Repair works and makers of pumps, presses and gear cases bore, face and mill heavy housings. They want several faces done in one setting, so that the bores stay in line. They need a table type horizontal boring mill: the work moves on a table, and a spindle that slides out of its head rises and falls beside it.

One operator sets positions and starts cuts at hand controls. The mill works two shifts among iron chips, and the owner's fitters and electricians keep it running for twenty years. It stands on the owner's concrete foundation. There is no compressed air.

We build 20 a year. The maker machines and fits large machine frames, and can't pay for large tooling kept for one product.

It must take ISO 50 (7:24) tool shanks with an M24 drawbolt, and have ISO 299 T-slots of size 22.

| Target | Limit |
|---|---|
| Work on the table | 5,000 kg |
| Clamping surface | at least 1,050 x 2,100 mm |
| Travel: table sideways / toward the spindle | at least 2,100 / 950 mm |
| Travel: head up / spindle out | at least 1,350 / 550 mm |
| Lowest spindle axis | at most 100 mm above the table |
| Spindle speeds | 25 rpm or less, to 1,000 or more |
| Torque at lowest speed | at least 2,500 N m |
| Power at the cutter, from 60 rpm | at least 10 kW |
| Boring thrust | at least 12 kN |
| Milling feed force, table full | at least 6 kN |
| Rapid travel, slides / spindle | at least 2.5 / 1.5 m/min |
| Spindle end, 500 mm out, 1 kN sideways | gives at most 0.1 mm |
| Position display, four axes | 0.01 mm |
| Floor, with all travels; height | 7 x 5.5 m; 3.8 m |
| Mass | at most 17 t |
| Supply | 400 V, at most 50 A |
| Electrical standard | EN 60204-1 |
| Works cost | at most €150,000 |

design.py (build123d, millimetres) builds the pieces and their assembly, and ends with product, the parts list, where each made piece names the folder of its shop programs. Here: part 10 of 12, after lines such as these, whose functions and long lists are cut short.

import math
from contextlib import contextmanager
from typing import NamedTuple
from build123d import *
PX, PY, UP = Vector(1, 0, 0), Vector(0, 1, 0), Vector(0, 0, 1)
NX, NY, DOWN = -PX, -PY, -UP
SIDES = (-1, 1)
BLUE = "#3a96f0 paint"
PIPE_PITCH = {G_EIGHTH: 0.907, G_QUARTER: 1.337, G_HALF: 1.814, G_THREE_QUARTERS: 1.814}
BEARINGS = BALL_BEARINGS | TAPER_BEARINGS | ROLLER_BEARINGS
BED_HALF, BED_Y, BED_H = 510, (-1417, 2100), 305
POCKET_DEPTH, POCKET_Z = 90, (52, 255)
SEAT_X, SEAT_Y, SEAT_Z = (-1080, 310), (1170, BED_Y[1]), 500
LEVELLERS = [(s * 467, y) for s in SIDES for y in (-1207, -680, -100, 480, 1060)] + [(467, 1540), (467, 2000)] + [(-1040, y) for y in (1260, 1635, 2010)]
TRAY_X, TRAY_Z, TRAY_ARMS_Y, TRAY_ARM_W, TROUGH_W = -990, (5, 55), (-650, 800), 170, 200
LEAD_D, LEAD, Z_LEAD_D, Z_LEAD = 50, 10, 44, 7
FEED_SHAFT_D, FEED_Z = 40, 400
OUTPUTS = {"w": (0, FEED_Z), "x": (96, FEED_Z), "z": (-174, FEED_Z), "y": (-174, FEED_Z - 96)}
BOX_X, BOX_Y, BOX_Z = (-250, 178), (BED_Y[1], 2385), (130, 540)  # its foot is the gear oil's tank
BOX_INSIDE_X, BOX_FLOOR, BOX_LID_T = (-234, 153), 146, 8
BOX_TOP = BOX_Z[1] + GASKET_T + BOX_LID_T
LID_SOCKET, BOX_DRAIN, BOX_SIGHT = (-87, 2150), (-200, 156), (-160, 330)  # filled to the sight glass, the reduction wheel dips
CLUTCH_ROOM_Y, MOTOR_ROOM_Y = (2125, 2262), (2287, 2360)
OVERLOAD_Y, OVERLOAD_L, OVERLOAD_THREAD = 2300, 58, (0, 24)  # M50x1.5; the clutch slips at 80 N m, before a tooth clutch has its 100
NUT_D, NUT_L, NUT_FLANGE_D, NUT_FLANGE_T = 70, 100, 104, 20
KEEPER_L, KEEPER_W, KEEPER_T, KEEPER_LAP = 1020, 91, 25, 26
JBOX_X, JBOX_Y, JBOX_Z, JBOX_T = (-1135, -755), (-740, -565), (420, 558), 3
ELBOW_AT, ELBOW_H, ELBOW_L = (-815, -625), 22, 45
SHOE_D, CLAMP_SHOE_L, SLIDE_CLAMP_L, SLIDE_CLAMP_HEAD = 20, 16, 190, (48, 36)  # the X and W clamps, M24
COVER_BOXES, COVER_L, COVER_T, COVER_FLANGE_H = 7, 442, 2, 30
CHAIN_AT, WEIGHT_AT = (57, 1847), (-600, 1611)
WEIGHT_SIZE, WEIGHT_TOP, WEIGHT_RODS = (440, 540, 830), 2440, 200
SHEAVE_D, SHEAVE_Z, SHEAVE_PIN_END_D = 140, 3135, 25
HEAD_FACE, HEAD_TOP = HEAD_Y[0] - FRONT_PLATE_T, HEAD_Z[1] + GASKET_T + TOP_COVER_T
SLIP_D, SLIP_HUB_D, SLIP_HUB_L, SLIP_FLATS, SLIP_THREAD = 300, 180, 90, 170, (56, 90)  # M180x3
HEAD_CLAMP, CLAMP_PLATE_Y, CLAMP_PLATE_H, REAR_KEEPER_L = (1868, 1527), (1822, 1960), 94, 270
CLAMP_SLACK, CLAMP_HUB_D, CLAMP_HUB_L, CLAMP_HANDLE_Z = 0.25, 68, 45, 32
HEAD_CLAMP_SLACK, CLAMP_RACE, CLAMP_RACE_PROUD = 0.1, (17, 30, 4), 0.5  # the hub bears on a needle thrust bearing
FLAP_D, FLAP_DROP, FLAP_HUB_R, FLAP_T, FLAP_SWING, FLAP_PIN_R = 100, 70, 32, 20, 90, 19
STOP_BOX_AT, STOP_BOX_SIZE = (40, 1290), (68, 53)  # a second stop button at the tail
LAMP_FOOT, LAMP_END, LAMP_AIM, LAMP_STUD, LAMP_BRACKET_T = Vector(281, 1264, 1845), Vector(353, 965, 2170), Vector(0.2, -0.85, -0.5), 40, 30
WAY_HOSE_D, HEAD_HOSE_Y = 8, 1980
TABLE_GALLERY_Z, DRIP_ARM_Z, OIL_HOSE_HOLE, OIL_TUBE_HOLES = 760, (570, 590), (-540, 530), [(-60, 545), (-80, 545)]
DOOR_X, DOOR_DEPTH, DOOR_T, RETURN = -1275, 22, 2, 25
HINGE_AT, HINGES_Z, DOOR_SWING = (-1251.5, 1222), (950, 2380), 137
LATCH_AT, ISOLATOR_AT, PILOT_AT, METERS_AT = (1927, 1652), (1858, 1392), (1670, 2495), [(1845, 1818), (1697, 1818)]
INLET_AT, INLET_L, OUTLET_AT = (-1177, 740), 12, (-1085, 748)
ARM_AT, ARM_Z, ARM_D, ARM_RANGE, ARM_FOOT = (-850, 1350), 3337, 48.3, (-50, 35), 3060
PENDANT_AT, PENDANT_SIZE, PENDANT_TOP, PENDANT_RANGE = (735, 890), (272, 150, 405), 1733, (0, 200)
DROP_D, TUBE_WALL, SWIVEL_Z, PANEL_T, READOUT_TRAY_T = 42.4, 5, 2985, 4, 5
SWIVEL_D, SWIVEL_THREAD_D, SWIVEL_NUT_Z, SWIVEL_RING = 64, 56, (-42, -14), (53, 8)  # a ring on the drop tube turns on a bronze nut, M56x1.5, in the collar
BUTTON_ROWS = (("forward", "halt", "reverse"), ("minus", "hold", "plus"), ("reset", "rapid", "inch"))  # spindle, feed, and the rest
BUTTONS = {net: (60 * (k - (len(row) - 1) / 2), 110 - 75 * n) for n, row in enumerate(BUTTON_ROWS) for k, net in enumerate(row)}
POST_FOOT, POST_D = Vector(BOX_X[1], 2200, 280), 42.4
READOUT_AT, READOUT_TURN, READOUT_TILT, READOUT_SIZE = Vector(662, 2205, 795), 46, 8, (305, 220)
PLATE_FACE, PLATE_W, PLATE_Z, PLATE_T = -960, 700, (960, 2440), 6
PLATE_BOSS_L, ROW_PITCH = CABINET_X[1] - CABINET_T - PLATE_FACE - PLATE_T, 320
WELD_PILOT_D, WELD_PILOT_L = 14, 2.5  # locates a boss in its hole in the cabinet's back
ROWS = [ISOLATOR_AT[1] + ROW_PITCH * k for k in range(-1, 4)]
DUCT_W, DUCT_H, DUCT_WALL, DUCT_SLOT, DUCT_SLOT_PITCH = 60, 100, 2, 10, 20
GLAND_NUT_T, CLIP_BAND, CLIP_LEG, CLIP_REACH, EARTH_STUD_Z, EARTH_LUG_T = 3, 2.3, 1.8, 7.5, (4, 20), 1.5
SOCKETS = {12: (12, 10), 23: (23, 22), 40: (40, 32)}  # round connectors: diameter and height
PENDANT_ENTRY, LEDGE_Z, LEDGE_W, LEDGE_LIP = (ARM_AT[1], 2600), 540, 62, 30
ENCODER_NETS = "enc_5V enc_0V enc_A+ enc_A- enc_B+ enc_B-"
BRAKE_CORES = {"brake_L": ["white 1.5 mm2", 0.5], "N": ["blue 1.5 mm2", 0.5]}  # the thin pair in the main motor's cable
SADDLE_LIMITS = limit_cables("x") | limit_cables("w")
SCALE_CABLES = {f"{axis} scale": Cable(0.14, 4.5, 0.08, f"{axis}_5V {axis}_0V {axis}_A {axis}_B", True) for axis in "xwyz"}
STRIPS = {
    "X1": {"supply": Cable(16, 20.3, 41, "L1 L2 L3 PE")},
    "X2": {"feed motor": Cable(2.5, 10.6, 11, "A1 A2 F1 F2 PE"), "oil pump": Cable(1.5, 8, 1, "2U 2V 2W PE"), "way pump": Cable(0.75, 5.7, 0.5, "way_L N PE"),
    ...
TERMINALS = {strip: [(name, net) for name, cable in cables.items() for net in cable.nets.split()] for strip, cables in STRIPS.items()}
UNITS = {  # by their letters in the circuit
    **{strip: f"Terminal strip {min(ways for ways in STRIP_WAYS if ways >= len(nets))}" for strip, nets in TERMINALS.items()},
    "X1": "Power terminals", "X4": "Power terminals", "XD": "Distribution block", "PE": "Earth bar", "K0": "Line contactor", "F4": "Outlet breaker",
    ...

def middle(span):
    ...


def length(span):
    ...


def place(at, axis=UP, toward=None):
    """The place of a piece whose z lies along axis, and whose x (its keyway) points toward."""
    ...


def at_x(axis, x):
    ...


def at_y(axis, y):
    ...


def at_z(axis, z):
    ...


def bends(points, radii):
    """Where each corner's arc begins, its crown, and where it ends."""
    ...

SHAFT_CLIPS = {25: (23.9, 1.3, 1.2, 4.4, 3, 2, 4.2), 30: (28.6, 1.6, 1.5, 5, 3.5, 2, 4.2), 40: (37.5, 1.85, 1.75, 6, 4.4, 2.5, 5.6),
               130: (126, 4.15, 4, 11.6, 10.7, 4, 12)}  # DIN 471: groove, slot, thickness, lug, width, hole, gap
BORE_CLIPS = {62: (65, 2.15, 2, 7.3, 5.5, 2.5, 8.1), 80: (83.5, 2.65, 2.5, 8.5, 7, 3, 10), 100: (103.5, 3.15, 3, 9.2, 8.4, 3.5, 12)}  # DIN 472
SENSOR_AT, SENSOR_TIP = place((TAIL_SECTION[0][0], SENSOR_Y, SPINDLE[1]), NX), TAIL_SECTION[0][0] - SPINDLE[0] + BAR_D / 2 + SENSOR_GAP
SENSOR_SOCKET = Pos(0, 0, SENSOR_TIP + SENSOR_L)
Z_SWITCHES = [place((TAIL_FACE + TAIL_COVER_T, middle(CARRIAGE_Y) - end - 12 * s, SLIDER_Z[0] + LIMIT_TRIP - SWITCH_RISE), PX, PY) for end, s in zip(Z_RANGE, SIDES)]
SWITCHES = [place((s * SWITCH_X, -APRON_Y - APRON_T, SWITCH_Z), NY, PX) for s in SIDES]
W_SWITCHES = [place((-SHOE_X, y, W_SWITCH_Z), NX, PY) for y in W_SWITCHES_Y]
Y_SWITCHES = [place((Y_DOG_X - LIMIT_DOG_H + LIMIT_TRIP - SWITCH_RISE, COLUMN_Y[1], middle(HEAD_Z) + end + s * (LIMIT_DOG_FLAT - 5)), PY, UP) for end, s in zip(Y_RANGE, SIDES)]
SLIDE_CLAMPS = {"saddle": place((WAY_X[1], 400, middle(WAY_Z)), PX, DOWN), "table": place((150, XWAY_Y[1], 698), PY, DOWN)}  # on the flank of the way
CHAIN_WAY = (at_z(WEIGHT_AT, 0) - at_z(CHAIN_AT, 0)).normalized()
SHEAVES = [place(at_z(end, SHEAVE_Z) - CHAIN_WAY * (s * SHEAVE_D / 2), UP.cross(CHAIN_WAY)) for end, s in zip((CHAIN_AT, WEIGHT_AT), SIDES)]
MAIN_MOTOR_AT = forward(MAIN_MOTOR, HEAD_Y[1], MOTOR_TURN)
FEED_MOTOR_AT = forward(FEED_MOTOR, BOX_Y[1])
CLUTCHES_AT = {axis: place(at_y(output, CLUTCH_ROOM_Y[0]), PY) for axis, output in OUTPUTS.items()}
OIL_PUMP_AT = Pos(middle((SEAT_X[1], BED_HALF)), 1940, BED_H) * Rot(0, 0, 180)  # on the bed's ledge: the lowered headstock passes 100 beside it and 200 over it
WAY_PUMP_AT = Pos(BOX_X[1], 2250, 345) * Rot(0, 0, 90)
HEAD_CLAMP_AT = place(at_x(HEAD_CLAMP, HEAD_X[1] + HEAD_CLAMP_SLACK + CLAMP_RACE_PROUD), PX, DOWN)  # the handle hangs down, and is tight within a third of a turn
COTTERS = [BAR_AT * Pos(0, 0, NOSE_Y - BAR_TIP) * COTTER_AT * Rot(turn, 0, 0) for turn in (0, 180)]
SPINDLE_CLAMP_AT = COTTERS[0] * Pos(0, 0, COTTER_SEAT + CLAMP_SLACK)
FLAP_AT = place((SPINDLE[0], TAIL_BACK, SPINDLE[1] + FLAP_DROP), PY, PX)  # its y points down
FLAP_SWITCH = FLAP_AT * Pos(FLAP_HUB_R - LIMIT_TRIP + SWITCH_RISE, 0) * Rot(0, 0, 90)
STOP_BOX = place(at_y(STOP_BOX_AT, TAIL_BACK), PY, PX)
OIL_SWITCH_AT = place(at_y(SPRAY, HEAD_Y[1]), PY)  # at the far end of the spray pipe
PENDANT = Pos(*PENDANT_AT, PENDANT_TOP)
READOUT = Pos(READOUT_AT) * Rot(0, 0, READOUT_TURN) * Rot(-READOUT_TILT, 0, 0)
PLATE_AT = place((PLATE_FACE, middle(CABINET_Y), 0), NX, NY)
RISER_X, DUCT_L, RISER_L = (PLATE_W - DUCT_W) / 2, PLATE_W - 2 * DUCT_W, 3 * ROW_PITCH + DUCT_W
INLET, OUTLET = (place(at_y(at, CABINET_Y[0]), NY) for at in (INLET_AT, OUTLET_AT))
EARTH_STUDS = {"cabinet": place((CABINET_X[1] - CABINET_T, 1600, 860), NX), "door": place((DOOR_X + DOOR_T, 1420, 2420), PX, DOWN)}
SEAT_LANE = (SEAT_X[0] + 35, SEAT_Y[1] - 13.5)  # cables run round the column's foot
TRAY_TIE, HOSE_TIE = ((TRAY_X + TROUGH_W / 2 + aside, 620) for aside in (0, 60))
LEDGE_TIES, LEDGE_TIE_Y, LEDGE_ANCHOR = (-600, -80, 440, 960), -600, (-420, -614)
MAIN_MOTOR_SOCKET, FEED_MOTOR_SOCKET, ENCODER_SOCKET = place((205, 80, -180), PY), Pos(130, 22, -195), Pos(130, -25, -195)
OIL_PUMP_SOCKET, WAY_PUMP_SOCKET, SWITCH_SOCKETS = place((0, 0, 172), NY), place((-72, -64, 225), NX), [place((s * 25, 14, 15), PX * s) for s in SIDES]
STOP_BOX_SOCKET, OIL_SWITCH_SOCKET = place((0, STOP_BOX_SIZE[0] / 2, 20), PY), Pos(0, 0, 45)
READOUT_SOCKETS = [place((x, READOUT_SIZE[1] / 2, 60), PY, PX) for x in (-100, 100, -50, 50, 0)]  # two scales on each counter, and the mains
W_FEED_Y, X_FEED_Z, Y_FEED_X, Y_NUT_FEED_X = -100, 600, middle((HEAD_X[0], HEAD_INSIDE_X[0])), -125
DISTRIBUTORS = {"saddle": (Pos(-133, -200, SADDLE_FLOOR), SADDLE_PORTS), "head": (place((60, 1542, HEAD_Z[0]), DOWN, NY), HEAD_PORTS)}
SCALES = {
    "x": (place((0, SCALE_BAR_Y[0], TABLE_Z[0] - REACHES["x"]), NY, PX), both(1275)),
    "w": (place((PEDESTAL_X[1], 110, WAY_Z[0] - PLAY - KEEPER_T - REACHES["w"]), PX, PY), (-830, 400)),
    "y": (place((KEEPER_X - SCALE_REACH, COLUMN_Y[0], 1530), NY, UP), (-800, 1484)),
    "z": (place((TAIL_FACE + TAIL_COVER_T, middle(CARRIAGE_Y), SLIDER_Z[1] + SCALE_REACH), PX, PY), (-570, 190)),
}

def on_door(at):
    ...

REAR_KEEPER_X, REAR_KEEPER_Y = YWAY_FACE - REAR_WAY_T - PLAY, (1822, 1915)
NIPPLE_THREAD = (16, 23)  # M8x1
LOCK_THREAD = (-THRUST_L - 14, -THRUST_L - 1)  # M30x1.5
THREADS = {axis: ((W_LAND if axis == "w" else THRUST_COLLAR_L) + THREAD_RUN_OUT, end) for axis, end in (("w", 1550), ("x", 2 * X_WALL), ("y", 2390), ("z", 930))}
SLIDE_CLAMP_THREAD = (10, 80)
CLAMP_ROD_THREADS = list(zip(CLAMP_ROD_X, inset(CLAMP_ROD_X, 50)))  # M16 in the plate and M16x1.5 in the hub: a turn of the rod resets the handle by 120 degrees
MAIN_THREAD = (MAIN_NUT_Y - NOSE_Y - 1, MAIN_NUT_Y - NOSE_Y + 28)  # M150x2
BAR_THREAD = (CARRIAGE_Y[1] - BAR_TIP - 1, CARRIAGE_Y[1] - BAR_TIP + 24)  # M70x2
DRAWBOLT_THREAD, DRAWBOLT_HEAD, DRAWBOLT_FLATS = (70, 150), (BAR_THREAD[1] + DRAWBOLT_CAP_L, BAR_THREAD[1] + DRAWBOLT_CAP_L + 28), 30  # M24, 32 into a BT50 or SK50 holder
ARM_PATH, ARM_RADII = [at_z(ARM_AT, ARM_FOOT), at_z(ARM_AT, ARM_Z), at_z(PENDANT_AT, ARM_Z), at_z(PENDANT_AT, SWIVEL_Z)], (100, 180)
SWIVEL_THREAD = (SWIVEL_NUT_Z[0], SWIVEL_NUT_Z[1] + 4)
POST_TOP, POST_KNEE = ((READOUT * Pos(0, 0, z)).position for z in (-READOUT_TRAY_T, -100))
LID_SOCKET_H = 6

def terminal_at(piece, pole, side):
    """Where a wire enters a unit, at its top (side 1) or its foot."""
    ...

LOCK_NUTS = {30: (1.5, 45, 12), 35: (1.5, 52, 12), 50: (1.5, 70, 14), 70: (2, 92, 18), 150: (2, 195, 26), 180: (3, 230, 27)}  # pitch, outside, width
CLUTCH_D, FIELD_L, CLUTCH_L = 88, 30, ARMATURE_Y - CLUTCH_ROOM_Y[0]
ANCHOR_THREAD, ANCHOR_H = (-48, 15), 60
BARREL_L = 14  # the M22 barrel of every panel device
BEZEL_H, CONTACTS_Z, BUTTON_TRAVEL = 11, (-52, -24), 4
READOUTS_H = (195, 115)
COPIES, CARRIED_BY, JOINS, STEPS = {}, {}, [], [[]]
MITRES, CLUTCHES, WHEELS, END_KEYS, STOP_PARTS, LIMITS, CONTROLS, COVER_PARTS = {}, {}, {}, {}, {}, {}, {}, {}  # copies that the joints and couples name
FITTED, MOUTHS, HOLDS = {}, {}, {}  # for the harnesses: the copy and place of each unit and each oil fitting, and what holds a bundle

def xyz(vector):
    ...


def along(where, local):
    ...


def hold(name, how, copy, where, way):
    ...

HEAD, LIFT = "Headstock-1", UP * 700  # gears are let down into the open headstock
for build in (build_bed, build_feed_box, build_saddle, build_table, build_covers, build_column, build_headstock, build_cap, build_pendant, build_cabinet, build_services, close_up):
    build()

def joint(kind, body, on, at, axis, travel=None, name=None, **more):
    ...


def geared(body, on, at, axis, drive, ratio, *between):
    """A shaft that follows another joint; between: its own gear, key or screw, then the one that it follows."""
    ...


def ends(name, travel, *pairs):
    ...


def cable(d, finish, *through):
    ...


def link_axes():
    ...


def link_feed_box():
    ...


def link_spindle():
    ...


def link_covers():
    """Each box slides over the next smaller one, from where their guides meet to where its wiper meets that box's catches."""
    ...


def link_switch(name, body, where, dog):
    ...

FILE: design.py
def link_controls():
    # A clamp's range ends where it first bears; the hand pulls it a little further to load it
    head_turn, spindle_turn, slide_turn = (360 * slack / pitch for slack, pitch in ((HEAD_CLAMP_SLACK, 1.5), (CLAMP_SLACK, 1.5), (CLAMP_SLACK, 3)))
    joint("screw", "head clamp", "head", HEAD_CLAMP_AT.position, NX, (0, head_turn), pitch=1.5)
    ends("head clamp", [head_turn], ("Clamp race-1", HEAD))
    joint("screw", "spindle clamp", "spindle", (COTTERS[1] * Pos(0, 0, 14)).position, along(SPINDLE_CLAMP_AT, DOWN), (0, spindle_turn), pitch=1.5)
    ends("spindle clamp", [spindle_turn], (STOP_PARTS["spindle clamp"], "Plain cotter-1"))
    for k, (body, where) in enumerate(SLIDE_CLAMPS.items(), 1):
        joint("screw", f"{body} clamp", body, (where * Pos(0, 0, 2 * CLAMP_SHOE_L)).position, along(where, DOWN), (0, slide_turn), pitch=3)
        ends(f"{body} clamp", [slide_turn], (f"Slide clamp screw-{k}", f"Clamp shoe-{k}"))
    for axis, body, switches, dogs in (("w", "saddle", W_SWITCHES, ["Limit dog-1", "Limit dog-2"]), ("x", "saddle", SWITCHES, ["Trip dog-1"] * 2),
                                       ("y", "frame", Y_SWITCHES, ["Limit dog-3"] * 2), ("z", "head", Z_SWITCHES, ["Slider-1"] * 2)):
        for end, switch, dog in zip(("low", "high"), switches, dogs):
            link_switch(f"{axis} {end}", body, switch, dog)
    joint("hinge", "flap", "head", (FLAP_AT * Pos(0, 0, FLAP_T / 2)).position, PY, (0, FLAP_SWING), holds_by="hand")
    ends("flap", (0, FLAP_SWING), *[("Drawbolt flap-1", STOP_PARTS["flap"])] * 2)
    link_switch("flap", "head", FLAP_SWITCH, "Drawbolt flap-1")
    joint("slide", "tail stop button", "head", (STOP_BOX * Pos(0, 0, STOP_BOX_SIZE[1] + BEZEL_H)).position, NY, (0, BUTTON_TRAVEL))
    joint("hinge", "arm", "frame", at_z(ARM_AT, ARM_FOOT + 100), UP, ARM_RANGE, holds_by="hand", lifts_off=True)
    ends("arm", ARM_RANGE, *(("Stop finger-1", pin) for pin in STOP_PARTS["arm"]))
    joint("hinge", "pendant", "arm", at_z(PENDANT_AT, SWIVEL_Z), UP, PENDANT_RANGE, holds_by="hand")
    ends("pendant", PENDANT_RANGE, *[("Drop tube-1", STOP_PARTS["pendant"])] * 2)
    joint("hinge", "door", "frame", at_z(HINGE_AT, HINGES_Z[0]), UP, (0, DOOR_SWING), holds_by="hand", after={"latch": 90})
    joint("hinge", "latch", "door", on_door(LATCH_AT).position, NX, (0, 90), holds_by=["Latch housing-1", "Latch handle-1"])
    for name, on, swing in (("isolator", "door", (-90, 0)), ("axis selector", "pendant", (-135, 0)), ("feed rate", "pendant", (-270, 0))):
        *pair, where = CONTROLS[name]
        joint("hinge", name, on, where.position, along(where, UP), swing, holds_by=pair)
    geared("isolator shaft", "frame", at_x(ISOLATOR_AT, PLATE_FACE - 60), NX, "isolator", 1, "Isolator shaft-1", "Isolator handle-1")  # they part as the door opens
    for name in (*BUTTONS, "stop"):
        joint("slide", f"{name} button", "pendant", (CONTROLS[f"{name} button"][2] * Pos(0, 0, BEZEL_H)).position, NY, (0, BUTTON_TRAVEL))


def hang_chain():
    rim, slant = SHEAVE_D / 2, math.sqrt(0.5)
    near, far = (sheave.position for sheave in SHEAVES)
    cable(20, "blackened steel", ("head", at_z(CHAIN_AT, HEAD_TOP + ANCHOR_H), UP), ("frame", at_z(CHAIN_AT, SHEAVE_Z), UP),
          ("frame", near + (UP - CHAIN_WAY) * (rim * slant), UP + CHAIN_WAY), ("frame", near + UP * rim, CHAIN_WAY), ("frame", far + UP * rim, CHAIN_WAY),
          ("frame", far + (UP + CHAIN_WAY) * (rim * slant), DOWN + CHAIN_WAY), ("frame", at_z(WEIGHT_AT, SHEAVE_Z), DOWN), ("weight", at_z(WEIGHT_AT, WEIGHT_TOP + ANCHOR_H), DOWN))


for link_up in (link_axes, link_feed_box, link_spindle, link_covers, link_controls, hang_chain):
    link_up()


# ---------------------------------------------------------------- wiring

HARNESSES = []
CORE_COLOURS = "white brown green yellow grey pink blue red black violet".split()  # DIN 47100
MAINS_COLOURS = {"PE": "green-yellow", "N": "blue"}
POWER_WIRES = [  # from, to, nets, mm2, amps
    ("X1 top", "Q0 foot", "L1 L2 L3", 16, 41), ("Q0 top", "XD top", "1L1 1L2 1L3", 16, 41),
    ("XD foot", "Q1 foot", "1L1 1L2 1L3", 10, 29), ("Q1 top", "K0 top", "2L1 2L2 2L3", 10, 29), ("K0 foot", "K1 foot", "8L1 8L2 8L3", 10, 29),
    ("K1 top", "F1 top", "3L1 3L2 3L3", 10, 29),
    ("F1 foot", "B1 foot", "U0", 10, 29), ("B1 top", "X4 foot", "U", 10, 29), ("F1 foot", "X4 foot", "V W", 10, 29),
    ("XD foot", "Q2 foot", "1L1 1L2 1L3", 6, 9), ("Q2 top", "K2 foot", "4L1 4L2 4L3", 2.5, 9), ("K2 top", "F5 top", "5L1 5L2 5L3", 2.5, 9),
    ("R1 top", "U1 foot", "10L1 10L2 10L3", 2.5, 9), ("U1 foot", "F6 top", "1A1 1A2", 2.5, 11), ("F6 foot", "X2 top", "A1 A2", 2.5, 11), ("U1 foot", "X2 top", "F1 F2", 1.5, 0.7),
    ("XD foot", "Q3 foot", "1L1 1L2 1L3", 6, 1), ("Q3 top", "K3 foot", "6L1 6L2 6L3", 1.5, 1), ("K3 top", "X2 top", "2U 2V 2W", 1.5, 1),
    ("XD foot", "Q4 foot", "1L1 1L2", 6, 2), ("Q4 top", "T1 foot", "7L1 7L2", 1.5, 2), ("T1 top", "F2 top", "230V", 1.5, 3), ("F2 foot", "G1 foot", "L", 1.5, 3),
    ("T1 top", "G1 foot", "N", 1.5, 3), ("G1 foot", "K4 foot", "L", 1.5, 1.2), ("K4 foot", "X2 top", "L", 1.5, 0.7), ("G1 foot", "X2 top", "N", 1.5, 1.2),
    ("K4 top", "X2 top", "way_L", 1.5, 0.5), ("T1 top", "F4 top", "230V N", 1.5, 1.5), ("F4 foot", "X2 top", "outlet_L outlet_N", 1.5, 1.5),
    ("X2 top", "K0 foot", "L", 1.5, 0.5), ("K0 top", "K1 foot", "brake_0", 1.5, 0.5), ("K1 top", "X4 foot", "brake_L", 1.5, 0.5), ("X2 top", "X4 foot", "N", 1.5, 0.5),
    *(("PE top", end, "PE", mm2, 0) for end, mm2 in (("X1 top", 16), ("X4 foot", 10), ("X2 top", 2.5), ("U1 foot", 2.5), ("R1 top", 2.5), ("T1 foot", 1.5), ("G1 foot", 1.5), ("X7 foot", 1.5))),
]

CONTROL_WIRES = [(a, b, nets, 0.75, amps) for a, b, nets, amps in (
    ("G1 top", "F3 top", "24V", 3.5), ("F3 foot", "A1 foot", "+24V", 3.5), ("A1 foot", "A1 top", "+24V", 1.3), ("A1 top", "A2 top", "+24V", 1.2),
    ("A2 top", "X5 foot", "+24V", 1), ("X5 foot", "X6 foot", "+24V", 0.2), ("X6 foot", "X7 foot", "+24V", 0.1), ("F3 foot", "F1 foot", "+24V", 0.1), ("F1 foot", "X3 top", "+24V", 0.1),
    ("G1 top", "X7 foot", "0V", 1), ("X7 foot", "X5 foot", "0V", 1), ("X5 foot", "U1 top", "0V", 0.1), ("G1 top", "A2 top", "0V", 2.5), ("A2 top", "K5 foot", "0V", 2.3),
    *((f"{a} foot", f"{b} foot", "0V", 2.2) for a, b in (("K5", "A1"), ("A1", "K4"), ("K4", "K2"), ("K2", "K1"), ("K1", "K0"), ("K0", "K3"))), ("K3 foot", "X3 top", "0V", 1.3),
    # the supply's second 0 V terminal is earthed (EN 60204-1), so that a chafed core shuts the 24 V down and can't bridge a contact
    ("G1 top", "PE top", "PE", 0),
    # both stop buttons lie in each channel, and the reset passes the mirror contacts, so that a welded contactor bars it
    ("A1 top", "X6 foot", "S11", 0.1), ("A1 foot", "X6 foot", "S21", 0.1), ("X6 foot", "X5 foot", "S13 S23", 0.1), ("X5 foot", "A1 top", "S12", 0.1), ("X5 foot", "A1 foot", "S22", 0.1),
    ("X6 foot", "K0 foot", "reset", 0.1), ("K0 top", "K1 foot", "K0_open", 0.1), ("K1 top", "K2 top", "K1_open", 0.1), ("K2 foot", "A1 foot", "K2_open", 0.1),
    ("K2 top", "A2 top", "safe", 0.3), ("A2 top", "X5 foot", "safe", 0.3), ("X5 foot", "K0 top", "shut", 0.3),
    ("A1 top", "K3 top", "safe", 0.8), ("K3 top", "K2 top", "safe", 0.6), ("A1 top", "K5 top", "safe", 1.8), ("K5 top", "A2 foot", "safe", 0.6),
    ("X6 foot", "A2 top", "forward halt reverse minus hold plus rapid inch w_chosen x_chosen z_chosen y_chosen", 0.01), ("X6 foot", "U1 top", "+10V rate common", 0.01),
    ("X3 top", "A2 top", "x_low x_high w_low w_high y_low y_high", 0.01), ("X5 foot", "A2 top", "z_low z_high oiled shut turning", 0.01), ("F1 top", "A2 top", "cool", 0.01),
    # A start lasts only while its button is pressed; K1 then holds itself from may_run. Halt, inch, or the loss of safe, shut, oiled or cool takes that away.
    # Once the spindle is up to speed, a pulse of turning that is a quarter late shows a slip or a jam: it stops the feed and takes may_run away.
    ("A2 foot", "K1 top", "start_forward start_reverse", 0.3), ("A2 foot", "K1 foot", "may_run", 0.3),
    ("A2 foot", "K4 top", "lubricate", 0.2), ("A2 foot", "U1 top", "go_minus go_plus go_rapid", 0.01),
    ("A2 foot", "K5 foot", "w_on x_on z_on y_on", 0.02), ("K5 top", "X3 top", "w_clutch x_clutch z_clutch y_clutch", 1.3),
    ("X3 top", "U1 top", ENCODER_NETS, 0.05), ("U1 top", "X7 foot", "feed+ feed-", 0.01), ("B1 top", "X7 foot", "load+ load-", 0.01))]
BOX_ON_BENCH = "@rail of X8"  # the step at which the junction box gets its cables
TAKEN = {}  # the nets on each side of a unit, in the order of its terminals


class Harness:
    """Gathers the ends, holds, runs, wires and cables of one harness."""

    def __init__(self, name, after):
        self.ends, self.holds, self.runs, self.wires, self.cables = {}, {}, [], [], []
        HARNESSES.append({"name": name, "after": after, "ends": self.ends, "holds": self.holds, "runs": self.runs, "wires": self.wires, "cables": self.cables})

    def end(self, name, on, by, where, mouth=0, **more):
        """on is a copy or a body. The wires leave along z, and pins stand in a row along x."""
        self.ends[name] = {"on" if on in CARRIED_BY else "body": on, "by": by, "at": xyz((where * Pos(0, 0, mouth)).position), "out": xyz(along(where, UP)), "row": xyz(along(where, PX))} | more

    def terminal(self, name, pole):
        """A ferrule in a unit's top or foot, which name begins with."""
        letter, side, *_ = name.split()
        (copy, where), sign = FITTED[letter], 1 if side == "top" else -1
        pins = self.ends.get(name, {}).get("pins", {}) | {str(pole + 1): xyz((where * Pos(terminal_at(UNITS[letter], pole, sign))).position)}
        self.end(name, copy, "ferrule", place([middle((min(c), max(c))) for c in zip(*pins.values())], along(where, PY * sign), along(where, PX)), pins=pins, fitted_in_place=True)
        return str(pole + 1)

    def breakout(self, name, at, way):
        self.holds[name] = {"at": xyz(at), "along": xyz(way)}

    def run(self, *via, **more):
        """Ends and holds by name, points between them, and after a name the free length to the next."""
        self.holds |= {stop: HOLDS[stop] for stop in via if isinstance(stop, str) and stop in HOLDS}
        steps = []
        for stop, ahead in zip(via, (*via[1:], 0)):
            steps.append(stop if isinstance(stop, (str, int)) else xyz(stop))
            if isinstance(stop, str) and not isinstance(ahead, int):
                steps.append(0)
        self.runs.append({"via": steps} | more)

    def cores_at(self, end, name, nets):
        """The pins of a cable's cores: its terminals on a strip, else in order."""
        if end[:2] not in STRIPS:
            return [str(k + 1) for k in range(len(nets))]
        names = SADDLE_LIMITS if (end[:2], name) == ("X8", "saddle") else [name]
        return [self.terminal(end, pole) for pole, (owner, _) in enumerate(TERMINALS[end[:2]]) if owner in names]

    def cable(self, name, start, to=None):
        size = SCALE_CABLES.get(name) or next(cables[name] for cables in STRIPS.values() if name in cables)
        nets = size.nets.split()
        colours = CORE_COLOURS * 3 if size.mm2 < 0.75 else ("brown", "black", "grey", "white", "red", "violet", "black")
        thin = BRAKE_CORES if name == "main motor" else {}
        cores = [[net, a, b, *thin.get(net, [MAINS_COLOURS.get(net, colour), size.amps * (net != "PE")])]
                 for net, a, b, colour in zip(nets, self.cores_at(start, name, nets), self.cores_at(to or name, name, nets), colours)]
        self.cables.append({"kind": f"{len(nets)}x{size.mm2}{' screened' * size.screened} flex cable", "d": size.d, "from": start, "to": to or name, "cores": cores})

    def limit_switch(self, name, where, side, strip, **more):
        self.end(name, LIMITS[name][0], "M12 4", where * SWITCH_SOCKETS[side > 0], SOCKETS[12][1], keyed="by its cable's length", **more)
        self.cable(name, strip)

    def reading_head(self, axis, side, strip):
        self.end(f"{axis} head", FITTED[f"{axis} head"][0], "lead", SCALES[axis][0] * place((30 * side, -23, 10), PX * side))
        self.cable(f"{axis} scale", strip, f"{axis} head")


def wire_panel(name, links, side, level, colour):
    """Single wires: from each terminal through the nearest slot of the duct beside it, and along that to the upright duct on one side."""
    harness, branches, fed = Harness(name, FITTED["T1"][0]), {}, set()  # on the bench

    def wire(net, mm2, amps, *poles):
        pins = [f"{row} {pole}.{harness.terminal(f'{row} {pole}', pole - 1)}" for row, pole in poles]
        harness.wires.append([net, *pins, f"{mm2} mm2 {MAINS_COLOURS.get(net, colour)} flex", amps])

    for *pair, nets, mm2, amps in links:
        for net in nets.split():
            landings = []
            for row in pair:
                taken = TAKEN.setdefault(row, [own for _, own in TERMINALS.get(row[:2], [])])
                own_terminal = row in ("XD foot", "PE top")  # these have one for each wire
                if net not in taken or own_terminal:
                    taken.append(net)
                poles = [(row, k) for k, own in enumerate(taken, 1) if own == net]
                if own_terminal:
                    landings.append(poles[-1])
                elif (row, net) in fed:
                    landings.append(poles[0])
                else:  # a strip's terminals of one net are looped from each to the next, in twin ferrules
                    fed.add((row, net))
                    landings.append(poles[-1])
                    for loop in zip(poles, poles[1:]):
                        wire(net, mm2, amps, *loop)
            wire(net, mm2, amps, *landings)

    def on_plate(x, z, high=level):
        return (PLATE_AT * Pos(x, z, high)).position

    for end in list(harness.ends):
        x, z, high = (PLATE_AT.inverse() * Pos(*harness.ends[end]["at"])).position
        duct, slot = int((z - ROWS[0]) // ROW_PITCH), DUCT_SLOT_PITCH * round(x / DUCT_SLOT_PITCH)
        lane, fork = ROWS[duct] + ROW_PITCH / 2, side * min(DUCT_W * round(side * x / DUCT_W + 1), DUCT_L // 2 - 5)
        branches.setdefault(duct, {}).setdefault(fork, []).append((end, on_plate(slot, lane + math.copysign(DUCT_W / 2 + 8, z - lane), high), on_plate(slot, lane)))
    for k in (1, 2):  # the lower ducts meet at one place in the upright one, and the upper ducts at another
        harness.breakout(f"riser {k}", on_plate(side * RISER_X, ROWS[2] + (2 * k - 3) * (ROW_PITCH / 2 - DUCT_W)), UP)
    upright = {"in": f"Wiring duct {RISER_L}-{1 + (side > 0)}"}
    harness.run("riser 1", "riser 2", dressed=True, **upright)
    for duct, forks in sorted(branches.items()):
        z, places = ROWS[duct] + ROW_PITCH / 2, sorted(forks, reverse=side > 0)
        if len(forks[places[-1]]) == 1:
            forks[places[-2]] += forks[places.pop()]
        names = [f"fork {duct} {x}" for x in places]
        harness.run(f"riser {1 + duct // 2}", on_plate(side * RISER_X, z), names[0], dressed=True, **({} if duct in (1, 2) else upright))
        harness.run(*names, dressed=True, **{"in": f"Wiring duct {DUCT_L}-{duct + 1}"})
        for fork, x in zip(names, places):
            harness.breakout(fork, on_plate(x, z), PY)
            for branch in forks[x]:
                harness.run(*branch, fork, dressed=True)


def wire_cabinet():
    wire_panel("Power wiring", POWER_WIRES, -1, 50, "black")
    wire_panel("Control wiring", CONTROL_WIRES, 1, 24, "dark blue")
    reactor = Harness("Reactor", FITTED["T1"][0])
    reactor.wires += [[f"9L{k + 1}", *(f"{end}.{reactor.terminal(end, k)}" for end in ("F5 foot", "R1 foot")), "2.5 mm2 black flex", 9] for k in range(3)]
    reactor.run("F5 foot", 230, "R1 foot")
    supply = Harness("Supply", "@mounting plate")
    supply.end("supply", "Cable inlet-1", "ferrule", INLET * Rot(180, 0, 0), INLET_L, pitch=8)
    supply.cable("supply", "X1 foot")
    supply.run("supply", 505, "X1 foot")
    outlet = Harness("Outlet", "@mounting plate")
    outlet.end("outlet", "Service outlet-1", "ferrule", OUTLET * Rot(180, 0, 0), 20, pitch=6)
    outlet.cable("outlet", "X2 foot")
    outlet.run("outlet", 740, (-1000, 1500, 720), "X2 foot")
    earth = Harness("Cabinet earth", "@mounting plate")
    earth.end("stud", FITTED["cabinet earth"][0], "ring M8", EARTH_STUDS["cabinet"] * place((0, 0, EARTH_STUD_Z[0]), PX), after=FITTED["cabinet earth"][0])
    earth.wires.append(["PE", f"PE foot.{earth.terminal('PE foot', 4)}", "stud.1", "16 mm2 green-yellow flex", 0])
    earth.run("PE foot", 190, "stud")
    bond, (screw, lug) = Harness("Frame earth", "@mounting plate"), FITTED["frame earth"]
    bond.end("column", screw, "ring M8", lug, after=screw)
    bond.wires.append(["PE", f"PE foot.{bond.terminal('PE foot', 6)}", "column.1", "16 mm2 green-yellow flex", 0])
    bond.run("PE foot", 330, "column")


def wire_door():
    door = Harness("Door", "Latch cam-1")
    door.end("jacket", "door", "strip", place((DOOR_X + 12, 1380, 2340), PY), along=xyz(PY))
    door.cable("door", "X7 top", "jacket")
    door.end("stud", FITTED["door earth"][0], "ring M8", EARTH_STUDS["door"] * place((0, 0, EARTH_STUD_Z[0]), PX))
    door.wires.append(["PE", "jacket.7", "stud.1", "0.75 mm2 green-yellow flex", 0])
    units = {"pilot": ("Pilot lamp-1", PILOT_AT, 45, "+24V 0V"), "load": ("Panel meter-1", METERS_AT[0], 40, "load+ load-"), "feed": ("Panel meter-2", METERS_AT[1], 40, "feed+ feed-")}
    cores = STRIPS["X7"]["door"].nets.split()
    for name, (copy, at, depth, nets) in units.items():
        door.end(name, copy, "ferrule", on_door(at) * Rot(180, 0, 0), depth, pitch=10)
        door.wires += [[net, f"jacket.{cores.index(net) + 1}", f"{name}.{k}", "0.75 mm2 black flex", 0.05] for k, net in enumerate(nets.split(), 1)]
    door.run("X7 top", 610, (-1060, 1420, 2480), (-1170, 1250, 2400), "jamb", 605, (-1200, 1290, 2020), "door 1", 113, "jacket")
    door.ends["X7 top"]["after"] = door.holds["jamb"]["after"] = "@mounting plate"
    door.run("jacket", 95, "stud")
    door.run("jacket", 190, "door 2", 465, "door 3", cover="spiral")
    for name in units:
        door.run("door 2" if name == "pilot" else "door 3", 235, name)


def wire_pendant():
    pendant, cores = Harness("Pendant", "Readout-1"), STRIPS["X6"]["pendant"].nets.split()
    inside = PENDANT * Pos(0, 15 - PENDANT_SIZE[1] / 2, 0)
    pendant.end("jacket", "pendant", "strip", inside * place((0, 0, -215), DOWN), along=xyz(DOWN))
    pendant.cable("pendant", "X6 top", "jacket")
    pendant.run("X6 top", 550, (-1080, 1480, 2560), "pendant gland", 4130, at_z(ARM_AT, PENDANT_ENTRY[1] + 80),
                *(point for arc in bends(ARM_PATH, ARM_RADII) for point in arc), at_z(PENDANT_AT, PENDANT_TOP), "pendant tie", 25, "jacket")
    controls = {"stop button": "S11 S13 S21 S23", **{f"{net} button": f"+24V {net}" for net in reversed(BUTTONS)},
                "axis selector": "+24V " + " ".join(f"{axis}_chosen" for axis in OUTPUTS), "feed rate": "+10V rate common"}
    feeds = {net: f"jacket.{k}" for k, net in enumerate(cores, 1)}
    for name, nets in controls.items():
        barrel, _, where = CONTROLS[name]
        pendant.end(name, barrel, "ferrule", where * place((0, 0, CONTACTS_Z[0]), DOWN, PY), pitch=16 / len(nets.split()))
        for k, net in enumerate(nets.split(), 1):  # the supply is looped from each to the next
            pendant.wires.append([net, feeds[net], f"{name}.{k}", f"0.5 mm2 {CORE_COLOURS[cores.index(net) % 10]} flex", 0.1])
            feeds[net] = f"{name}.{k}"
    last = "jacket"
    for row in (("stop button",), *([f"{net} button" for net in nets] for nets in reversed(BUTTON_ROWS)), ("axis selector", "feed rate")):
        at = CONTROLS[row[0]][2].position
        fork = f"behind {row[0]}"
        pendant.breakout(fork, (PENDANT_AT[0] + 30 * ("feed rate" in row), PENDANT_AT[1] - 15, at.Z - 30 + 60 * ("feed rate" in row)), UP)
        for stop in (last, *row):
            pendant.run(stop, fork, dressed=True)
        last = fork


def wire_clutches():
    leads = Harness("Clutch leads", "Feed box gasket-1")
    leads.end("socket", "Clutch socket-1", "solder", place(at_z(LID_SOCKET, BOX_TOP), DOWN), 9, pitch=2)
    leads.breakout("fork", (LID_SOCKET[0], CLUTCH_ROOM_Y[0] + 12, BOX_Z[1] - 50), UP)
    leads.run("socket", 55, "fork", cover="sleeve")
    for k, (axis, where) in enumerate(CLUTCHES_AT.items()):
        low = OUTPUTS[axis][1] < FEED_Z
        leads.end(axis, CLUTCHES[axis][0], "lead", where * Rot(0, 0, -50 * low) * place((CLUTCH_D / 2, 0, 12), PX))
        leads.wires += [[net, f"socket.{2 * k + n}", f"{axis}.{n}", f"0.5 mm2 {colour} PTFE", 1.3] for n, net, colour in ((1, f"{axis}_clutch", "red"), (2, "0V", "black"))]
        leads.run("fork", *[(BOX_INSIDE_X[0] + 8, CLUTCH_ROOM_Y[0] + 12, z) for z in (470, 350) if low], axis, cover="sleeve", dressed=True)


def wire_saddle():
    """Each of these ends in the junction box, by a gland of its own."""
    scale, loop = Harness("X scale", "@junction box"), LEDGE_ANCHOR[1]
    hold("elbow", "by", "Cable elbow-1", Pos(ELBOW_AT[0] + ELBOW_L - 12, ELBOW_AT[1], JBOX_Z[1] + ELBOW_H), PX)
    scale.reading_head("x", -1, "X8 foot")
    scale.run("x head", 175, (-90, -558, 688), "table 1", 276, "table 2", 130, (-495, -578, 739), "table 3")
    hold("anchor", "tie", "Cable ledge-1", Pos(*LEDGE_ANCHOR, LEDGE_Z + 9), PX)
    scale.run("table 3", 1640, (250, loop, 730), (335, loop, 640), (250, loop, LEDGE_Z + 9), "anchor", 365, "elbow", cover="conduit 12")
    scale.run("elbow", 260, at_z(ELBOW_AT, JBOX_Z[1] + ELBOW_H), at_z(ELBOW_AT, JBOX_Z[1] - 20), "X8 foot")

    apron = Harness("Apron", LIMITS["x high"][0])
    for k, x in enumerate(LEDGE_TIES, 1):
        hold(f"ledge {k}", "tie", "Cable ledge-1", Pos(x, LEDGE_TIE_Y, LEDGE_Z + 3), PX)
    apron.limit_switch("x high", SWITCHES[1], -1, "X8 foot")
    apron.run("x high", 310, "ledge 4", 523, "ledge 3", 523, "ledge 2", 523, "ledge 1", 205, "side gland", cover="blue sleeve")
    apron.run("side gland", 215, "X8 foot")
    apron.ends["X8 foot"]["after"] = apron.holds["side gland"]["after"] = BOX_ON_BENCH

    saddle = Harness("Saddle", "@junction box")
    saddle.limit_switch("x low", SWITCHES[0], 1, "X8 foot")
    for end, side, where in zip(("low", "high"), SIDES, W_SWITCHES):
        saddle.limit_switch(f"w {end}", where, side, "X8 foot", after=LIMITS[f"w {end}"][0])
    saddle.reading_head("w", -1, "X8 foot")
    saddle.ends["X8 foot"]["after"] = BOX_ON_BENCH
    saddle.breakout("fork", Vector(HOLDS["back gland"]["at"]) + PY * 50, PY)
    saddle.run("w low", 195, (-600, 230, 430), "wing 1", 415, "wing 2", 320, "fork", 50, "back gland", 190, "X8 foot")
    saddle.run("w high", 590, (-580, 610, 425), (-640, 520, 440), "wing 1")
    saddle.run("x low", 795, (-1200, -612, 600), (-1220, -612, 450), (-1150, -480, 435), (-850, -450, 435), "fork", cover="blue sleeve")
    saddle.run("w head", 295, (450, 20, 322), (512, -30, 350), "lip 1", 265, "lip 2", 290, (530, -490, 470), "shoe 1", 425, "shoe 2", 455, "shoe 3", 400, (-740, -450, 450), "fork")


def wire_headstock():
    head = Harness("Headstock", "Readout-1")
    for end, where in zip(("low", "high"), Z_SWITCHES):
        head.limit_switch(f"z {end}", where, -1, "X5 top")
    for axis in "yz":
        head.reading_head(axis, -1, "X5 top")
    head.end("lamp", "Lamp-1", "lead", place(LAMP_FOOT, DOWN), LAMP_STUD)
    head.cable("lamp", "X5 top")
    head.limit_switch("flap", FLAP_SWITCH, 1, "X5 top")
    for name, copy, where in (("oil switch", "Oil pressure switch-1", OIL_SWITCH_AT * OIL_SWITCH_SOCKET), ("tail stop", "Stop box-1", STOP_BOX * STOP_BOX_SOCKET),
                              ("spindle sensor", "Spindle sensor-1", SENSOR_AT * SENSOR_SOCKET)):
        head.end(name, copy, "M12 4", where, SOCKETS[12][1], keyed="by its cable's length")
        head.cable(name, "X5 top")
    head.run("X5 top", 440, "head gland", cover="ties")
    head.run("head gland", 2945, (-1160, 2250, 2400), (-1000, 2220, 1100), (-450, 2190, 850), "conduit", cover="conduit 23")
    head.run("y head", 153, "keeper", 340, (-290, 1200, 1180), "under 1", 280, "under 2", 455, "under 3", 450, (140, 2080, 1190), "conduit")
    head.run("lamp", 190, "lamp 1", 332, "lamp 2", 332, "lamp 3", 240, "lamp 4", 370, "corner", 250, (240, 2180, 1180), "conduit")
    head.run("z high", 100, "corner")
    head.run("z low", 180, "tail 1", 305, "tail 2", 450, (230, 2260, 1180), "conduit", cover="ties")
    head.run("oil switch", 415, (230, 2370, 1800), (255, 2220, 1700), "lamp 4")
    head.run("flap", 380, (160, 3270, 1345), (240, 3250, 1290), "tail end")
    head.run("tail stop", 400, (100, 3250, 1165), (235, 3230, 1200), "tail end")
    head.run("tail end", 315, "tail 1")
    head.run("spindle sensor", 260, (-185, 2265, 1340), "sensor", 380, (-90, 2265, 1180), (100, 2260, 1180), "conduit")
    head.run("z head", 105, "slider", 675, (280, 2750, 1080), (270, 2600, 1150), "tail 2")

    motor = Harness("Main motor", "Readout-1")
    motor.end("main motor", "Main motor case-1", "M40 6", MAIN_MOTOR_AT * MAIN_MOTOR_SOCKET, SOCKETS[40][1])
    motor.cable("main motor", "X4 top")
    motor.run("X4 top", 315, "spindle gland", 1845, (-1030, 2220, 2400), (-800, 2350, 1650), "main motor")


def wire_machine():
    """One loom lies round the column's foot: from the saddle's tray and the cabinet to the feed motor, the pumps and the readouts."""
    loom = Harness("Machine", "Readout-1")
    hold("tray", "tie", "Cable trough-1", Pos(*TRAY_TIE, TRAY_Z[0] + 19), PY)
    post_tie = Pos(POST_KNEE.X, POST_KNEE.Y, 600) * Rot(0, 0, READOUT_TURN) * Pos(0, POST_D / 2 + 7, 0)
    hold("post", "tie", "Readout post-1", post_tie, UP)
    for name, copy, plug, where, strip in (
            ("feed motor", "Feed motor case-1", "M23 6", FEED_MOTOR_AT * FEED_MOTOR_SOCKET, "X2 foot"), ("encoder", "Feed motor case-1", "M12 8", FEED_MOTOR_AT * ENCODER_SOCKET, "X3 foot"),
            ("oil pump", "Oil pump-1", "M12 power 4", OIL_PUMP_AT * OIL_PUMP_SOCKET, "X2 foot"), ("way pump", "Way oil pump-1", "M12 power 3", WAY_PUMP_AT * WAY_PUMP_SOCKET, "X2 foot"),
            ("clutches", "Clutch socket-1", "M12 8", Pos(*LID_SOCKET, BOX_TOP + LID_SOCKET_H), "X3 foot")):
        loom.end(name, copy, plug, where, SOCKETS[int(plug[1:3])][1])
        loom.cable(name, strip)
    for end, where in zip(("low", "high"), Y_SWITCHES):
        loom.limit_switch(f"y {end}", where, -1, "X3 foot")
    loom.cable("saddle", "X3 foot front", "X8 top")
    loom.end("readout", "Readout-1", "C13", READOUT * READOUT_SOCKETS[4])
    loom.cable("readout", "X2 foot")
    for k, axis in enumerate("xwyz"):
        loom.end(f"{axis} scale", "Readout-1", "D-sub 9", READOUT * Pos(0, 0, READOUTS_H[0] * (k > 1)) * READOUT_SOCKETS[k], 6, keyed="by the axis' letter")
        loom.cable(f"{axis} scale", "X5 foot" if k > 1 else "X8 top")
        loom.run("post", 600 if k > 1 else 350, f"{axis} scale")
    # the saddle
    loom.ends["X8 top"]["after"] = BOX_ON_BENCH
    loom.run("X8 top", 150, "floor gland")
    loom.run("floor gland", 2205, (-1000, -640, 120), (TRAY_TIE[0], -400, 25), "tray", cover="conduit 16")
    loom.run("tray", 990, (-950, 900, 120), (SEAT_LANE[0], 1100, 500), "side 1", 285, "side 2", 275, "side 3", 195, "side 4", 270, at_z(SEAT_LANE, SEAT_Z + 15),
             "rear 1", 285, "rear 2", 305, "rear 3", 305, "rear 4", 295, "rear 5", 605, (500, 2180, 380), "post", cover="ties")
    loom.run("post", 325, "readout")
    loom.run("X3 foot front", 510, "saddle gland", 250, "side 1")
    loom.run("X3 foot", 445, "signal gland", 220, "side 3", cover="ties")
    loom.run("X2 foot", 440, "motor gland", 235, "side 4", cover="ties")
    loom.run("X5 foot", 490, (-1070, 1790, 2260), (-1160, 1990, 2200), "wall 1", 385, "wall 2", 385, "wall 3", 395, "wall 4", 435, "motor gland")
    # column, feed box and pumps
    loom.run("y high", 185, "column 1", 505, "column 2", 505, "column 3", 555, "column 4", 380, (-520, 2085, 600), "rear 2")
    loom.run("y low", 180, "column 4")
    loom.run("rear 3", 350, (-150, 2130, 660), "clutches")
    loom.run("rear 5", 210, (385, 2065, 505), "oil pump")
    loom.run("rear 4", 305, (200, 2075, 560), "way pump")
    loom.breakout("feed fork", (280, 2420, FEED_Z), PX)
    loom.run("rear 5", 480, (360, 2150, 480), (360, 2380, FEED_Z), "feed fork", 145, "feed motor")
    loom.run("feed fork", 165, "encoder")


def hose(name, kind, d, bore, start, *via, after="Way oil pump-1", **more):
    """One oil line from a fitting to the one that via ends with."""
    line = Harness(name, after)
    for end in (start, via[-1]):
        copy, mouth = MOUTHS[end]
        line.end(end, copy, "fitting", mouth)
    line.cables.append({"kind": f"{kind} hose {d}x{bore}", "d": d, "from": start, "to": via[-1]})
    line.run(start, *via, **more)
    return line


def hanging_loop(x):
    """Out past the bed's end, down, round and up to the headstock."""
    return [(x, BED_Y[1] + out, z) for out, z in ((130, 470), (350, 420), (480, 700), (200, 1120))]


def pipe_gear_oil():
    """From the feed box through the pump to the headstock, and back. Two hoses hang in loops that give the headstock its travel."""
    hose("Gear oil suction", "blue PU", 12, 8, "tank outlet", 515, (300, 2350, 550), (385, 2200, 465), "pump inlet")
    hose("Gear oil supply", "blue PU", 12, 8, "pump outlet", 2000, *hanging_loop(420), "riser")
    hose("Gear oil return", "blue PU", 31, 25, "drain", 2400, (-150, 2480, 1130), (-480, 2800, 700), (-380, 2680, 440), (-150, 2440, 560), "tank inlet")


def pipe_way_oil():
    """A hose from the pump to each distributor, and a tube from each outlet to its port."""
    hold("hose tie", "tie", "Cable trough-1", Pos(*HOSE_TIE, TRAY_Z[0] + 14), PY)
    line = hose("Saddle way oil", "black braided PU", WAY_HOSE_D, 5, "saddle feed", 810, (150, 2215, 600), (0, 2190, 570), (-270, 2170, 560),
                "oil 1", 482, "oil 2", 390, (-1095, 2115, 450), "oil 3", 552, "oil 4", 1020, (-980, 1000, 250),
                "hose tie", 1850, *(at_x(point, HOSE_TIE[0]) for point in ((-150, 20), (-370, 235), (-150, 440))), "saddle oil", 1415,
                (-760, 480, 450), (-600, 510, 505), *(at_y(OIL_HOSE_HOLE, y) for y in (400, 250)), (-480, -120, 490), "saddle inlet")
    line.ends["saddle inlet"]["after"] = MOUTHS["saddle inlet"][0]
    hose("Head way oil", "blue braided PU", WAY_HOSE_D, 5, "head feed", 825, (150, 2270, 630), (70, 2060, 550), (150, 1870, 508), "oil 5", 2120,
         *hanging_loop(360), "head oil", 430, "head inlet")
    front, rear = ([*(at_y(hole, s * y) for y in (240, 290)), (hole[0] - 10, s * 400, X_FEED_Z - 15)] for hole, s in zip(OIL_TUBE_HOLES, SIDES))
    tubes = {"saddle left way": [118], "saddle right way": [355, (-40, -110, 492), "rib", 168], "saddle nut": [202],
             "saddle front way": [415, (-85, -125, 515), *front], "saddle rear way": [680, *rear], "saddle mitres": [256, "floor", 290, (-50, 125, 530), (30, 100, 592)],
             "head front way": [265, (-35, 1420, 1185)], "head rear way": [265, (-35, 1670, 1185)], "head nut": [150], "head mitre": [195],
             "head rear keeper": [400, (0, 1660, 1180), (-50, 1870, 1180)], "head gib": [215], "head lip": [375, (-15, 1440, 1178), (-70, 1250, 1180)],
             "head front keeper": [385, (5, 1430, 1180), (-50, 1210, 1180)]}
    for body, (_, ports) in DISTRIBUTORS.items():
        for k, port in enumerate((f"{body} {name}" for name in ports), 1):
            hose(f"Oil to {port}", "natural PA", 4, 2.5, f"{body} outlet {k}", *tubes[port], port, after=MOUTHS[f"{body} inlet"][0])


for wire_up in (wire_clutches, wire_saddle, wire_cabinet, wire_machine, wire_headstock, wire_pendant, wire_door, pipe_gear_oil, pipe_way_oil):
    wire_up()


# ---------------------------------------------------------------- materials, and what is bought

IRON, STEEL, PLATE, SHEET = "cast iron GJL-300", "steel C45", "mild steel S235", "steel DC01"
MADE = [
    (IRON, BLUE, "Bed, Screw bracket, Feed box, Saddle, Saddle leg, Column, Column cap, Headstock, Tail housing, Front keeper, Handwheel"),
    (IRON, "#85817a cast iron", "Table"),
    (IRON, "cast iron", "Table nut bracket, Taper gib, Gear hanger, Pickup block, Counterweight, Thrust carriage"),
    (STEEL, "dark grey steel", "Bed way, Saddle stop, Trip dog, Limit dog, Nose cap"),
    (STEEL, "ground steel", "Column front way, Column rear way, Keeper plate, Rear keeper, Clamp plate, Scale bar, Thrust collar, First fork, Second fork, Final fork"),
    (STEEL, "steel", "W screw, X screw, Y screw, Z screw, Clutch shaft, Layshaft, Muff coupling, Y drive shaft, Z drive shaft, Bed feed shaft, Column feed shaft, "
                     "Saddle cross shaft, Pickup shaft, Head cross shaft, Handwheel shaft, Mitre collar, Weight guide rod, Chain sheave, Sheave pin, Sheave block, "
                     "Drawbolt cap, Shift crank, Shift hub, Fork jaw, Feed dial, Seal cover, Overload hub, Pressure plate, Clamp rod, Spindle key, Drive key, "
                     "Layshaft spacer, Mitre spacer, Spindle spacer, Bull gear hub, Pressure ring, Spline sleeve"),
    (STEEL, "blackened steel", "Clamp hub, Slide clamp screw, Slider"),
    (STEEL, BLUE, "Roller pin, Thrust cap, Y bearing sleeve, Z bearing sleeve"),
    ("hardened shaft steel", "ground steel", "Front fork rail, Rear fork rail"),
    ("case-hardening steel 20MnCr5", "hardened steel",
     "Reduction wheel, Layshaft pinion, Table feed gear, Feed motor pinion, Clutch wheel, Mitre gear, Sliding mitre, Sliding spur gear, Pickup gear, Hand feed gear, "
     "Main motor pinion, Input wheel, First low pinion, First high gear, First middle gear, First low wheel, First high wheel, First middle wheel, "
     "Second low pinion, Second high gear, Second middle gear, Second low wheel, Second high wheel, Second middle wheel, "
     "Final low pinion, Final high gear, Bull gear, Spindle high gear"),
    ("alloy steel 42CrMo4", "ground steel", "Milling spindle, Drawbolt, First shaft, Second shaft, Third shaft"),
    ("nitriding steel 31CrMoV9", "ground steel", "Boring spindle"),
    ("bronze CuSn12", "bronze", "Feed nut, Spindle feed nut, Guide bush, Fork bush, Clamp shoe, Swivel nut"),
    ("bronze CuAl10", "bronze", "Plain cotter, Tapped cotter"),
    ("foam", "black rubber", "Junction box gasket"),
    ("card", "#4a4640 card", "Feed box gasket, Top cover gasket"),
    (PLATE, BLUE, "Tray arm, Tray foot, Cable trough, Feed box lid, Front apron, Rear apron, Cable ledge, Table side cover, Cap lid, "
                  "Seat pan, Gear case lid, Sump wrap, Sump cheek, Junction box, Junction box floor, Junction box roof, Junction box cover, Door stile, Door rail, Plate boss, "
                  "Foot plate, Tail end plate, Top cover, Oil manifold, Riser pipe, Edge wiper holder, Face wiper holder, Reader guard, Mitre cover, Tail cover, Lamp bracket, "
                  "Cabinet body, Cabinet floor, Cabinet roof, Pendant arm, Stop finger, Swivel collar, Drop tube, Pendant case, Pendant floor, Pendant roof, Pendant panel, "
                  "Readout post, Post flange, Readout tray, Hand hole cover, Swivel ring"),
    (PLATE, "#85817a steel", "Front plate"),
    (PLATE, "steel", "Spray pipe, Bearing oil pipe, Gib strip"),
    (PLATE, "#6b6254 steel", "Carrier trough, Carrier flange, Carrier rail, Carrier end"),
    (PLATE, "zinc steel", "Latch cam, Mounting plate"),
    (PLATE, "#c4c7ca paint", "Pendant flange, Pendant handle"),
    ("spring steel", "spring steel", "Return spring"),
    (SHEET, "steel", ", ".join(f"Cover box {k + 1}" for k in range(COVER_BOXES))),
    (SHEET, BLUE, "Cabinet door"),
    ("acetal (POM)", "black plastic", "Cover guide"),
    ("aluminium 6061-T6", "aluminium", "Reader bracket, Table reader bracket, Saddle reader bracket, Oval plate"),
    ("aluminium 6061-T6", BLUE, "Drawbolt flap"),
    ("aluminium 5052-H32", "aluminium", "Door title plate, Rating plate, Legend plate"),
    ("aluminium 5052-H32", "black paint", "Speed plate"),
]
COARSE = {4: 0.7, 5: 0.8, 6: 1, 8: 1.25}


def thread(male, d, pitch, span, at=(0, 0)):
    return {"male": male, "d": d, "pitch": pitch, "from": [*at, span[0]], "to": [*at, span[1]]}


def tapped(screws):
    return [{"male": False, "d": screws.d, "pitch": COARSE[screws.d], "from": xyz(Vector(seat) + screws.way * screws.grip),
             "to": xyz(Vector(seat) + screws.way * (screws.long + screws.d / 2))} for seat in screws.seats]


def lead_screw_threads(axis, d=LEAD_D, lead=LEAD):
    return [thread(True, d, lead, THREADS[axis]), thread(True, 30, 1.5, LOCK_THREAD)]

MADE_THREADS = {
    "W screw": lead_screw_threads("w"), "X screw": lead_screw_threads("x"), "Y screw": lead_screw_threads("y"), "Z screw": lead_screw_threads("z", Z_LEAD_D, Z_LEAD),
    "Feed nut": [thread(False, LEAD_D, LEAD, (-NUT_FLANGE_T, NUT_L))], "Spindle feed nut": [thread(False, Z_LEAD_D, Z_LEAD, (-NUT_FLANGE_T, NUT_L))],
    "Milling spindle": [thread(True, 150, 2, MAIN_THREAD)], "Boring spindle": [thread(True, 70, 2, BAR_THREAD)], "Overload hub": [thread(True, 50, 1.5, OVERLOAD_THREAD)],
    "Clamp rod": [thread(True, 16, pitch, span) for pitch, span in zip((2, 1.5), CLAMP_ROD_THREADS)],
    "Clamp hub": [thread(False, 16, 1.5, (CLAMP_RACE[2] - CLAMP_RACE_PROUD, CLAMP_HUB_L))],
    "Clamp plate": [{"male": False, "d": 16, "pitch": 2, "from": xyz(at_x(HEAD_CLAMP, REAR_KEEPER_X - KEEPER_T)), "to": xyz(at_x(HEAD_CLAMP, REAR_KEEPER_X))}],
    "Thrust cap": [thread(False, 8, 1, NIPPLE_THREAD)], "Plate boss": [thread(False, 8, 1.25, (0, PLATE_BOSS_L + WELD_PILOT_L))], "Slide clamp screw": [thread(True, 24, 3, SLIDE_CLAMP_THREAD)],
    **{body.title(): [{"male": False, "d": 24, "pitch": 3, "from": xyz((where * Pos(0, 0, CLAMP_SHOE_L + 5)).position), "to": xyz((where * Pos(0, 0, lip)).position)}]
       for (body, where), lip in zip(SLIDE_CLAMPS.items(), (KEEPER_W, KEEPER_W - KEEPER_LAP))},
    "Bull gear hub": [thread(True, SLIP_HUB_D, 3, SLIP_THREAD)], "Swivel collar": [thread(False, SWIVEL_THREAD_D, 1.5, SWIVEL_THREAD)],
    "Swivel nut": [thread(True, SWIVEL_THREAD_D, 1.5, (SWIVEL_NUT_Z[0] + 3, SWIVEL_NUT_Z[1]))],
    "Drawbolt": [thread(True, 24, 3, DRAWBOLT_THREAD)], "Bed": [thread(False, 24, 3, (0, POCKET_Z[0]), at) for at in LEVELLERS],
}


def unit(bought, material, *parts):
    """A bought unit; each of its parts is (piece, finish, grams, threads...)."""
    return {piece: {"bought": bought, "material": material, "finish": finish, "grams": grams} | ({"threads": threads} if threads else {}) for piece, finish, grams, *threads in parts}


def bearing_unit(kind, size, outer, inner):
    return unit(f"single row {kind} {size}, " + " x ".join(map(str, BEARINGS[size])), "bearing steel 100Cr6",
                (f"Bearing {size} outer ring", "ground steel", outer), (f"Bearing {size} inner ring", "ground steel", inner))


def lock_nut_unit(d, grams):
    pitch, outside, width = LOCK_NUTS[d]
    return unit(f"precision lock nut M{d} x {pitch}, {outside} x {width}, radial screws", "alloy steel 42CrMo4", (f"Lock nut M{d}", "blackened steel", grams, thread(False, d, pitch, (0, width))))


def scale_unit(axis, measures, finish):
    return unit(f"linear scale, measures {measures}", "aluminium", (f"{axis.upper()} scale", finish, round(0.9 * length(SCALES[axis][1]))))


def pipe_thread(d, long):
    return thread(True, d, PIPE_PITCH[d], (-long, 0))


def circlip_unit(d, grams):
    kind, standard, (groove, slot, thick, *_) = ("shaft", 471, SHAFT_CLIPS[d]) if d in SHAFT_CLIPS else ("bore", 472, BORE_CLIPS[d])
    return unit(f"{kind} circlip DIN {standard} {d} x {thick}, groove {groove} x {slot}", "spring steel", (f"{kind.title()} circlip {d}", "blackened spring steel", grams))


BARREL = thread(True, 22, 1.5, (-BARREL_L, 0))
BOUGHT = [
    unit("three-phase brake motor IEC 160L B5, 15 kW, 1460 rpm, 400 V 29 A, spring brake 150 N m with rectifier for 230 V", "cast iron, steel and copper",
         ("Main motor case", BLUE, 148000), ("Main motor shaft", "steel", 2000)),
